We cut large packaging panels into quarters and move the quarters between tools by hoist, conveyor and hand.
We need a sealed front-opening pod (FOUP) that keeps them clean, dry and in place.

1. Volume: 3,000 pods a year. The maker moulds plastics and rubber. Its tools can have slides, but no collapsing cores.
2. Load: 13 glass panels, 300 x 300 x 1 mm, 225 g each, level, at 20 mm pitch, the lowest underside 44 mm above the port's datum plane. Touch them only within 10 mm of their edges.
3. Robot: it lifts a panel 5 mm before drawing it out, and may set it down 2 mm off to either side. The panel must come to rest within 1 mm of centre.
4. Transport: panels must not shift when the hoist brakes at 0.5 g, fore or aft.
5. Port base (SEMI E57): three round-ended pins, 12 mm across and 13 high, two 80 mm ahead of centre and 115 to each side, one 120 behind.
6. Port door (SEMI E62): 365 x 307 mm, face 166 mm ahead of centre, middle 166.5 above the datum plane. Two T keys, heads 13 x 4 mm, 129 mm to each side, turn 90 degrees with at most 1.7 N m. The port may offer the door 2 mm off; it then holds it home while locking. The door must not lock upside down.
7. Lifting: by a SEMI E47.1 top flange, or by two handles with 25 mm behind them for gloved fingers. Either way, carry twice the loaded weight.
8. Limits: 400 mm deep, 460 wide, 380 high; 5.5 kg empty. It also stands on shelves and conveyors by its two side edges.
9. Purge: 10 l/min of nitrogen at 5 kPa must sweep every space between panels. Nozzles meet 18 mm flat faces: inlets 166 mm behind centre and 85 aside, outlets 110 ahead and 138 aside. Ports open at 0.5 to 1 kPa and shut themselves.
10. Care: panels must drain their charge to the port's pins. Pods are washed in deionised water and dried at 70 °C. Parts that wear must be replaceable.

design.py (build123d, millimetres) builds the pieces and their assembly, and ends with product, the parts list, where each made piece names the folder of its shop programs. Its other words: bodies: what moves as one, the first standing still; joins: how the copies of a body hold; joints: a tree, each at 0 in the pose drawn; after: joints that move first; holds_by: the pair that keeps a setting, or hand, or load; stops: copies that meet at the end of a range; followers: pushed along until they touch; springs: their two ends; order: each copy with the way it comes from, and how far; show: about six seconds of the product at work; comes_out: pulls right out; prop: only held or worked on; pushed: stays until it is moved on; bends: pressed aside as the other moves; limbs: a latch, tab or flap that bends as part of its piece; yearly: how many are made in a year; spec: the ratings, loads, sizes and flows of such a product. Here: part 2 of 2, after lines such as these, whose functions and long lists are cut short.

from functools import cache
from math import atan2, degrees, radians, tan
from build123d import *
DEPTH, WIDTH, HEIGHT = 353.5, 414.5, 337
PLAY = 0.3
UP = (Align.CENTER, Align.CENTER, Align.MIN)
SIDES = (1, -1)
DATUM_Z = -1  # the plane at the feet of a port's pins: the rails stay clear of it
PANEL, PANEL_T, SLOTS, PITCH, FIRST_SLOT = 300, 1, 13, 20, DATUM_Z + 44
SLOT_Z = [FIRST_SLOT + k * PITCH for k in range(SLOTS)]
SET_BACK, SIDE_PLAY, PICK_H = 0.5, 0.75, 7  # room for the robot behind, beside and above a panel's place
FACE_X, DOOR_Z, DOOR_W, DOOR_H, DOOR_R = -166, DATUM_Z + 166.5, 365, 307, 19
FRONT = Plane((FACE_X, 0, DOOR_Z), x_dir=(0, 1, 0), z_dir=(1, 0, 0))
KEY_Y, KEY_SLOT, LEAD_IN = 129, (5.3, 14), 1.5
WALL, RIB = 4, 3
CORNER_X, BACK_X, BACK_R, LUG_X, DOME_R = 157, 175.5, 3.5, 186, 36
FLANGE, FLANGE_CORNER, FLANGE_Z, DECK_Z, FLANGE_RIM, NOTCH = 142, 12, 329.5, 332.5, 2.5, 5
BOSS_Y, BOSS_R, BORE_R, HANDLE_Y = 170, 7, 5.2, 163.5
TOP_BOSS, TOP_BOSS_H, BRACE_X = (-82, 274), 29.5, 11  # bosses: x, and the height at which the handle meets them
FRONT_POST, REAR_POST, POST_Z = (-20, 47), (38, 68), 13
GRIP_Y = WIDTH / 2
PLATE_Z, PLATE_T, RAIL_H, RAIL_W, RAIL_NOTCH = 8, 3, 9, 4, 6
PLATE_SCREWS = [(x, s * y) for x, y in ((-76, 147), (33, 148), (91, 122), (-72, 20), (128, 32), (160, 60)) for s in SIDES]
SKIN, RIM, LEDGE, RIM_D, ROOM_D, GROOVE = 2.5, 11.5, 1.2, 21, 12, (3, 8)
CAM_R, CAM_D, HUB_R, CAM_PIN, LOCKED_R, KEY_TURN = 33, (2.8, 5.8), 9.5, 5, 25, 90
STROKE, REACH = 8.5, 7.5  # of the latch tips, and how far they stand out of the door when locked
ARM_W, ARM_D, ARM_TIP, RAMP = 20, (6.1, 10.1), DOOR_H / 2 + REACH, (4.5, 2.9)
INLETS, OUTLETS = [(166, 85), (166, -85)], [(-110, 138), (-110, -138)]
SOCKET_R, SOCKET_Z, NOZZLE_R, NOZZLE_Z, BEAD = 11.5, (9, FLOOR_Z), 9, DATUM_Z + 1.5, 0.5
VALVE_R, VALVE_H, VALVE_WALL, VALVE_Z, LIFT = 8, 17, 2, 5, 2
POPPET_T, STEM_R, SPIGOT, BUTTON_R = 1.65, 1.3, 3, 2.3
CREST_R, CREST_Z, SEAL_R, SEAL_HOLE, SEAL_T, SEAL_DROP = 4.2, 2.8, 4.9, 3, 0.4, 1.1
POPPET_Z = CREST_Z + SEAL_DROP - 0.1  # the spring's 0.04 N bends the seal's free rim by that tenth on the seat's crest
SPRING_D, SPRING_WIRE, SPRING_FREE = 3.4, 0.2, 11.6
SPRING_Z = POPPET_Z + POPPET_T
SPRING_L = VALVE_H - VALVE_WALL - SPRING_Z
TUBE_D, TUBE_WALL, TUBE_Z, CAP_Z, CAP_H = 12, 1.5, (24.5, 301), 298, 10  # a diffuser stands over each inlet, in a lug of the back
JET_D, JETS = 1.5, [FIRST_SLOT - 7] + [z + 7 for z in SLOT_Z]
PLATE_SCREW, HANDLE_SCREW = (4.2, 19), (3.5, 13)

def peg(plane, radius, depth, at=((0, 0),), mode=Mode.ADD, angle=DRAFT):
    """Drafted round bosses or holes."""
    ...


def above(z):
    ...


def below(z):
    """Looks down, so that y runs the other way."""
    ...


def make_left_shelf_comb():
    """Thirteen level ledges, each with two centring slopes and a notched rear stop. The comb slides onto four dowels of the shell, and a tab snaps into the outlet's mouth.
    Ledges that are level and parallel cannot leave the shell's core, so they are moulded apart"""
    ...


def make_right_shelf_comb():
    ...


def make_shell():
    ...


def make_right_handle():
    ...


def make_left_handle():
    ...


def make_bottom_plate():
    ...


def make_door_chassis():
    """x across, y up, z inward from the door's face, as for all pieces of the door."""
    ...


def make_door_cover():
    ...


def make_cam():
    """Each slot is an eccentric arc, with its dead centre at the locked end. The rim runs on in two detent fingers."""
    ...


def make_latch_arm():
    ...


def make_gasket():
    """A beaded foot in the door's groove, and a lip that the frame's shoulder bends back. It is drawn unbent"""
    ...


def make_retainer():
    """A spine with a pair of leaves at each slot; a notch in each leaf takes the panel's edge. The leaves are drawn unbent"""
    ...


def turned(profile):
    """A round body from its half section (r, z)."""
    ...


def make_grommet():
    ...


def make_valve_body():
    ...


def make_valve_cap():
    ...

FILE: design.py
def make_poppet():
    with BuildPart() as poppet:
        with BuildSketch():
            Circle(SEAL_R - 0.3)
            with PolarLocations(4.7, 4):
                Circle(1.05)
        extrude(amount=POPPET_T)
        neck, shoulder = SEAL_HOLE / 2 + 0.15, SEAL_T - SEAL_DROP  # the seal is buttoned into a groove
        add(turned([(0, 0), (BUTTON_R, 0), (BUTTON_R, shoulder), (neck, shoulder), (neck, -SEAL_DROP), (BUTTON_R, -SEAL_DROP - 0.1),
                    (BUTTON_R, -SEAL_DROP - 0.6), (STEM_R, -SEAL_DROP - 1.2), (0, -SEAL_DROP - 1.2)]))
        peg(above(POPPET_T), STEM_R, SPRING_L - SPIGOT - LIFT)
    return poppet.part


def make_valve_spring():
    with BuildPart() as spring:
        Cylinder(SPRING_D / 2, SPRING_L, align=UP)
        Cylinder(SPRING_D / 2 - SPRING_WIRE, SPRING_L, align=UP, mode=Mode.SUBTRACT)
    return spring.part


def make_valve_seal():
    """A washer so thin that the light spring beds it on the seat. It is drawn unbent"""
    with BuildPart() as washer:
        Cylinder(SEAL_R, SEAL_T, align=UP)
        Cylinder(SEAL_HOLE / 2, SEAL_T, align=UP, mode=Mode.SUBTRACT)
    return washer.part


def make_diffuser():
    """Leads the gas up behind the panels, and blows one jet into each space between them."""
    low, high = TUBE_Z
    with BuildPart() as tube:
        with BuildSketch(above(low)):
            Circle(TUBE_D / 2)
            Circle(TUBE_D / 2 - TUBE_WALL, mode=Mode.SUBTRACT)
        extrude(amount=high - low)
        with BuildSketch(Plane.YZ):
            with Locations(*[(0, z) for z in JETS]):
                Circle(JET_D / 2)
        extrude(amount=-TUBE_D, mode=Mode.SUBTRACT)
    return tube.part


def make_diffuser_cap():
    """Shuts the tube's top, and steadies it on a peg of the back wall."""
    reach = LUG_X - WALL - INLETS[0][0]
    with BuildPart() as cap:
        Cylinder(TUBE_D / 2 + 2, CAP_H)
        Box(reach, 8, CAP_H, align=(Align.MIN, Align.CENTER, Align.CENTER))
        with Locations(below(TUBE_Z[1] - CAP_Z)):
            Cylinder(TUBE_D / 2 - PLAY, CAP_H, align=UP, mode=Mode.SUBTRACT)
        with BuildSketch(Plane.YZ.offset(reach)):
            Circle(2 - PLAY)
        extrude(amount=-7.5, mode=Mode.SUBTRACT)
    return cap.part


def make_filter():
    with BuildPart() as disc:
        Cylinder(VALVE_R, SOCKET_Z[1] - VALVE_Z - VALVE_H, align=UP)
    return disc.part


def make_screw(d, length):
    return turned([(0, -length), (0.1 * d, -length), (d / 2, 0.8 * d - length), (d / 2, 0), (0.95 * d, 0), (0.95 * d, 0.48 * d), (0.63 * d, 0.83 * d), (0, 0.83 * d)])


def make_panel():
    with BuildPart() as panel:
        Box(PANEL, PANEL, PANEL_T, align=UP)
    return panel.part


DOOR = FRONT.location
KEYS = [DOOR * Pos(s * KEY_Y, 0) for s in SIDES]
CAM_PLACES = [key * Rot(0, 0, -KEY_TURN / 2) for key in KEYS]
VALVES = [Pos(x, y, VALVE_Z) for x, y in INLETS] + [Pos(x, y, VALVE_Z + VALVE_H) * Rot(180, 0, 0) for x, y in OUTLETS]
HANDLE_SCREWS = [Pos(x, s * BOSS_Y, z) * Rot(turn, 0, 0) * Pos(0, 0, RIB) for s in SIDES for (x, z), turn in ((TOP_BOSS, 0), (FRONT_POST, 180), (REAR_POST, 180))]

if __name__ == "__main__":
    cam, arm, panel = make_cam(), make_latch_arm(), make_panel()
    plate_screw, handle_screw = make_screw(*PLATE_SCREW), make_screw(*HANDLE_SCREW)
    grommet, valve_body, valve_cap, poppet = make_grommet(), make_valve_body(), make_valve_cap(), make_poppet()
    spring, seal, filter_disc, diffuser, diffuser_cap = make_valve_spring(), make_valve_seal(), make_filter(), make_diffuser(), make_diffuser_cap()
    assembly = Compound(children=[
        Location() * make_shell(),  # Shell-1
        Location() * make_left_shelf_comb(),  # Left shelf comb-1
        Location() * make_right_shelf_comb(),  # Right shelf comb-1
        *[Pos(x, y) * diffuser for x, y in INLETS],  # Diffuser
        *[Pos(x, y, CAP_Z) * diffuser_cap for x, y in INLETS],  # Diffuser cap
        Location() * make_bottom_plate(),  # Bottom plate-1
        Location() * make_left_handle(),  # Left handle-1
        Location() * make_right_handle(),  # Right handle-1
        *[place * handle_screw for place in HANDLE_SCREWS],  # Handle screw
        *[Pos(x, y, PLATE_Z - PLATE_T) * Rot(180, 0, 0) * plate_screw for x, y in PLATE_SCREWS],  # Plate screw
        *[Pos(x, y) * grommet for x, y in INLETS + OUTLETS],  # Grommet
        *[Pos(x, y, VALVE_Z + VALVE_H) * filter_disc for x, y in INLETS],  # Filter
        *[Pos(x, y, VALVE_Z + VALVE_H) * filter_disc for x, y in OUTLETS],  # Outlet filter
        *[place * valve_body for place in VALVES],  # Valve body
        *[place * Pos(0, 0, VALVE_H - VALVE_WALL) * valve_cap for place in VALVES],  # Valve cap
        *[place * Pos(0, 0, POPPET_Z) * poppet for place in VALVES],  # Poppet
        *[place * Pos(0, 0, POPPET_Z - SEAL_DROP) * seal for place in VALVES],  # Valve seal
        *[place * Pos(0, 0, SPRING_Z) * spring for place in VALVES],  # Valve spring
        DOOR * make_door_chassis(),  # Door chassis-1
        DOOR * make_door_cover(),  # Door cover-1
        *[place * cam for place in CAM_PLACES],  # Cam
        *[key * Rot(0, 0, turn) * arm for key in KEYS for turn in (0, 180)],  # Latch arm
        DOOR * Pos(0, 0, RIM_D) * make_gasket(),  # Gasket-1
        DOOR * make_retainer(),  # Retainer-1
        *[Pos(SET_BACK, 0, z) * panel for z in SLOT_Z],  # Panel
    ])


def copies(name, first, last):
    return [f"{name}-{k}" for k in range(first, last + 1)]


def made(name, material, finish, **more):
    return {name: {"folder": name.lower().replace(" ", "_"), "material": material, "finish": finish, **more}}


def put(names, way, travel):
    return {"put": names, "from": list(way), "travel": travel}


def in_valve(k, z):
    return list((VALVES[k - 1] * Pos(0, 0, z)).position)


PORTS = {1: 1, 2: 1, 3: -1, 4: -1}  # the way along z in which each valve passes gas
FILTERS = copies("Filter", 1, 2) + copies("Outlet filter", 1, 2)
COMBS = ["Left shelf comb-1", "Right shelf comb-1"]
CAMS = {1: "left", 2: "right"}
ARMS = {1: (1, 1), 2: (1, -1), 3: (2, 1), 4: (2, -1)}  # its cam, and the way along z in which it locks
UNLOCKED = {f"{side} key": KEY_TURN for side in CAMS.values()}
FINGERS = [(f"{side} detent {n}", k, s) for k, side in CAMS.items() for n, s in enumerate(SIDES, 1)]

product = {
    "name": "Front-opening pod (FOUP) for 13 quarter panels",
    "yearly": 3000,
    "pieces": {
        **made("Shell", "PC ESD", "#55555a plastic"),
        **made("Left shelf comb", "PEEK ESD", "#3a3a3c plastic"),
        **made("Right shelf comb", "PEEK ESD", "#3a3a3c plastic"),
        **made("Diffuser", "PC ESD", "#55555a plastic"),
        **made("Diffuser cap", "rubber FKM", "black rubber"),
        **made("Bottom plate", "PC ESD", "#7c7c82 plastic"),
        **made("Left handle", "PC ESD", "#5c5955 plastic"),
        **made("Right handle", "PC ESD", "#5c5955 plastic"),
        **made("Door chassis", "PC ESD", "#403e3b plastic"),
        **made("Door cover", "PC ESD", "#5c5955 plastic"),
        **made("Cam", "PEEK", "#d8d4c8 plastic"),
        **made("Latch arm", "acetal (POM)", "white plastic"),
        **made("Gasket", "rubber FKM", "black rubber"),
        **made("Retainer", "PEEK ESD", "black plastic", flexible=True),
        **made("Grommet", "rubber FKM", "#d8d8d8 rubber"),
        **made("Valve body", "PP", "white plastic"),
        **made("Valve cap", "PP", "white plastic"),
        **made("Poppet", "acetal (POM)", "white plastic"),
        **made("Valve spring", "stainless steel 304", "stainless steel"),
        **made("Valve seal", "rubber FKM", "black rubber"),
        # the discs' ratings are asked of the supplier, and come from no catalogue
        "Filter": {"bought": "porous PTFE gas filter disc 16 x 1, HEPA H13, 5 l/min at 2.6 kPa", "material": "PTFE", "finish": "white plastic", "grams": 0.2},
        "Outlet filter": {"bought": "porous PP filter disc 16 x 1, 100 um", "material": "PP", "finish": "white plastic", "grams": 0.1},
        "Plate screw": {"bought": "TAPPING 4.2x19", "material": "stainless steel 304", "finish": "stainless steel"},
        "Handle screw": {"bought": "TAPPING 3.5x13", "material": "stainless steel 304", "finish": "stainless steel"},
        "Panel": {"bought": "glass panel 300 x 300 x 1", "material": "glass", "finish": "clear", "grams": 225, "prop": True},
    },
    "bodies": {
        "pod": ["Shell-1"],
        "door": ["Door chassis-1", "Door cover-1", "Gasket-1", "Retainer-1"],
        **{f"{side} cam": [f"Cam-{k}"] for k, side in CAMS.items()},
        **{f"arm {k}": [f"Latch arm-{k}"] for k in ARMS},
        **{f"poppet {k}": [f"Poppet-{k}", f"Valve seal-{k}"] for k in PORTS},
        "panel": ["Panel-9"],
    },
    "joins": [
        *[[name, "Shell-1", "snap"] for name in COMBS],
        *[[f"Diffuser cap-{k}", name, "press"] for k in (1, 2) for name in ("Shell-1", f"Diffuser-{k}")],
        ["Retainer-1", "Door chassis-1", "snap"],
        ["Door cover-1", "Door chassis-1", "snap"],
        ["Gasket-1", "Door chassis-1", "press"],
        *[[f"Valve cap-{k}", f"Valve body-{k}", "weld"] for k in PORTS],
        *[[f"Valve body-{k}", f"Grommet-{k}", "press"] for k in PORTS],
        *[[f"Grommet-{k}", "Shell-1", "press"] for k in PORTS],
        *[[f"Valve seal-{k}", f"Poppet-{k}", "press"] for k in PORTS],
    ],
    "joints": [
        {"name": "door", "type": "slide", "on": "pod", "moves": "door", "at": [FACE_X, 0, DOOR_Z], "axis": [-1, 0, 0], "range": [0, 340], "comes_out": True, "after": UNLOCKED},
        *[{"name": f"{side} key", "type": "hinge", "on": "door", "moves": f"{side} cam", "at": list(KEYS[k - 1].position), "axis": [1, 0, 0], "range": [0, KEY_TURN],
           "holds_by": [f"Cam-{k}", "Door chassis-1"]} for k, side in CAMS.items()],
        *[{"name": f"latch {k}", "type": "slide", "on": "door", "moves": f"arm {k}", "at": list((KEYS[c - 1] * Pos(0, way * 90, sum(ARM_D) / 2)).position), "axis": [0, 0, -way],
           "range": [0, STROKE]} for k, (c, way) in ARMS.items()],
        *[{"name": f"valve {k}", "type": "slide", "on": "pod", "moves": f"poppet {k}", "at": in_valve(k, POPPET_Z), "axis": [0, 0, way], "range": [0, LIFT], "holds_by": "load"}
          for k, way in PORTS.items()],
        {"name": "panel", "type": "slide", "on": "pod", "moves": "panel", "at": [0, 0, SLOT_Z[8]], "axis": [-1, 0, 0], "range": [0, 320], "comes_out": True, "after": {**UNLOCKED, "door": 340}},
    ],
    "limbs": [{"name": name, "of": f"Cam-{k}", "box": [[23, -13, 0], [37, 24, ROOM_D]] if s > 0 else [[-37, -24, 0], [-23, 13, ROOM_D]],
               "at": list((CAM_PLACES[k - 1] * Pos(s * 23, s * 22, sum(CAM_D) / 2)).position), "axis": [-1, 0, 0], "range": [0, 6.2]} for name, k, s in FINGERS],
    "followers": [
        *[{"joint": f"latch {k}", "between": [f"Latch arm-{k}", f"Cam-{c}"], "pushed": True} for k, (c, _) in ARMS.items()],
        *[{"joint": name, "between": [name, "Door chassis-1"], "toward": -1} for name, _, _ in FINGERS],
    ],
    "bends": [["Retainer-1", name] for name in copies("Panel", 1, SLOTS)],
    "stops": [
        *[{"joint": f"valve {k}", "at": 0, "between": [f"Valve seal-{k}", f"Valve body-{k}"]} for k in PORTS],
        *[{"joint": f"valve {k}", "at": LIFT, "between": [f"Poppet-{k}", f"Valve cap-{k}"]} for k in PORTS],
        *[{"joint": f"{side} key", "at": at, "between": [f"Cam-{k}", "Door chassis-1"]} for k, side in CAMS.items() for at in (0, KEY_TURN)],
        {"joint": "door", "at": 0, "between": ["Gasket-1", "Shell-1"]},
        {"joint": "panel", "at": 0, "between": ["Panel-9", COMBS[0]]},
    ],
    "springs": [{"copy": f"Valve spring-{k}", "from": ["pod", in_valve(k, SPRING_Z + SPRING_L)], "to": [f"poppet {k}", in_valve(k, SPRING_Z)]} for k in PORTS],
    "order": [
        {"put": ["Shell-1"]},
        put(copies("Diffuser cap", 1, 2), (-1, 0, 0), 360),
        put(copies("Diffuser", 1, 2), (0, 0, -1), 310),
        put(COMBS, (-1, 0, 0), 330),
        put(["Left handle-1"], (0, 1, 0), 30),
        put(["Right handle-1"], (0, -1, 0), 30),
        put(["Handle screw-1", "Handle screw-4"], (0, 0, 1), 50),
        put(copies("Handle screw", 2, 3) + copies("Handle screw", 5, 6), (0, 0, -1), 80),
        *[step for k, way in PORTS.items() for step in (
            {"group": f"sealed poppet {k}", "steps": [{"put": [f"Poppet-{k}"]}, put([f"Valve seal-{k}"], (0, 0, -way), 5)]},
            {"group": f"check valve {k}", "steps": [{"put": [f"Valve body-{k}"]}, *[put([name], (0, 0, way), 20) for name in (f"@sealed poppet {k}", f"Valve spring-{k}", f"Valve cap-{k}")]]},
            {"group": f"cartridge {k}", "steps": [{"put": [f"Grommet-{k}"]}, put([f"@check valve {k}"], (0, 0, 1), 25), put([FILTERS[k - 1]], (0, 0, 1), 5)]},
            put([f"@cartridge {k}"], (0, 0, -1), 30))],
        put(["Bottom plate-1"], (0, 0, -1), 30),
        put(copies("Plate screw", 1, len(PLATE_SCREWS)), (0, 0, -1), 25),
        put(copies("Panel", 1, SLOTS), (-1, 0, 0), 330),
        {"group": "whole door", "steps": [
            {"put": ["Door chassis-1"]},
            *[{"put": [f"Latch arm-{k}"], "path": [[0, 0, -way * (REACH + RIM + PLAY)], [-20, 0, 0]]} for k, (_, way) in ARMS.items()],
            put(["Cam-1", "Cam-2"], (-1, 0, 0), 20),
            put(["Door cover-1"], (-1, 0, 0), 20),
            put(["Gasket-1"], (1, 0, 0), 15),
            put(["Retainer-1"], (1, 0, 0), 20)]},
        put(["@whole door"], (-1, 0, 0), 40),  # it goes in unlocked, and the keys are turned afterwards
    ],
    "show": [
        {"move": UNLOCKED, "seconds": 1},
        {"move": {"door": 340}, "seconds": 1.3},
        {"move": {"panel": 220}, "seconds": 1},
        {"move": {"panel": 0}, "seconds": 1},
        {"move": {"door": 0}, "seconds": 1.3},
        {"move": {name: 0 for name in UNLOCKED}, "seconds": 0.7},
        {"move": {f"valve {k}": LIFT for k in PORTS}, "seconds": 0.3},
    ],
    "spec": {
        "size": [DEPTH, WIDTH, HEIGHT], "range_c": [15, 70], "meets": ["nitrogen", "deionised water"],
        "grams": 4900,  # empty
        "bar": 0.05,  # at the inlets; the outlets keep the inside near a fifth of it
        "wetted": ["Shell-1", *COMBS, *copies("Diffuser", 1, 2), *copies("Diffuser cap", 1, 2), "Door chassis-1", "Gasket-1", "Retainer-1", *FILTERS,
                   *[f"{name}-{k}" for name in ("Grommet", "Valve body", "Valve cap", "Poppet", "Valve seal", "Valve spring") for k in PORTS]],
        # each key pushes two arms with 40 N; both are taken on one
        "work": [{"drive": f"{side} key", "by": "motor", "out": f"latch {2 * k}", "travel": STROKE - 0.5, "newtons": 80, "rated": 1700} for k, side in CAMS.items()],
        "loads": [{"on": "Shell-1", "newtons": 180, "way": [0, 0, 1], "at": [0, FLANGE / 2 - 10, FLANGE_Z]},
                  *[{"on": f"{side} handle-1", "newtons": 90, "way": [0, 0, 1], "at": [-15, s * GRIP_Y, 177]} for side, s in (("Left", 1), ("Right", -1))]],
        "flows": [{"of": "nitrogen", "bar": 0.05, "in": in_valve(k, -2), "out": in_valve(k, VALVE_H + 2), "bore": 2,
                   "open": {f"valve {k}": LIFT}, "shut": {f"valve {k}": 0}} for k in PORTS],
        "mates": [["Bottom plate-1", "FOUP base", [0, 0, DATUM_Z], [0, 0, -1]], ["Door cover-1", "FOUP door", [FACE_X, 0, DOOR_Z], [-1, 0, 0]]],
    },
}
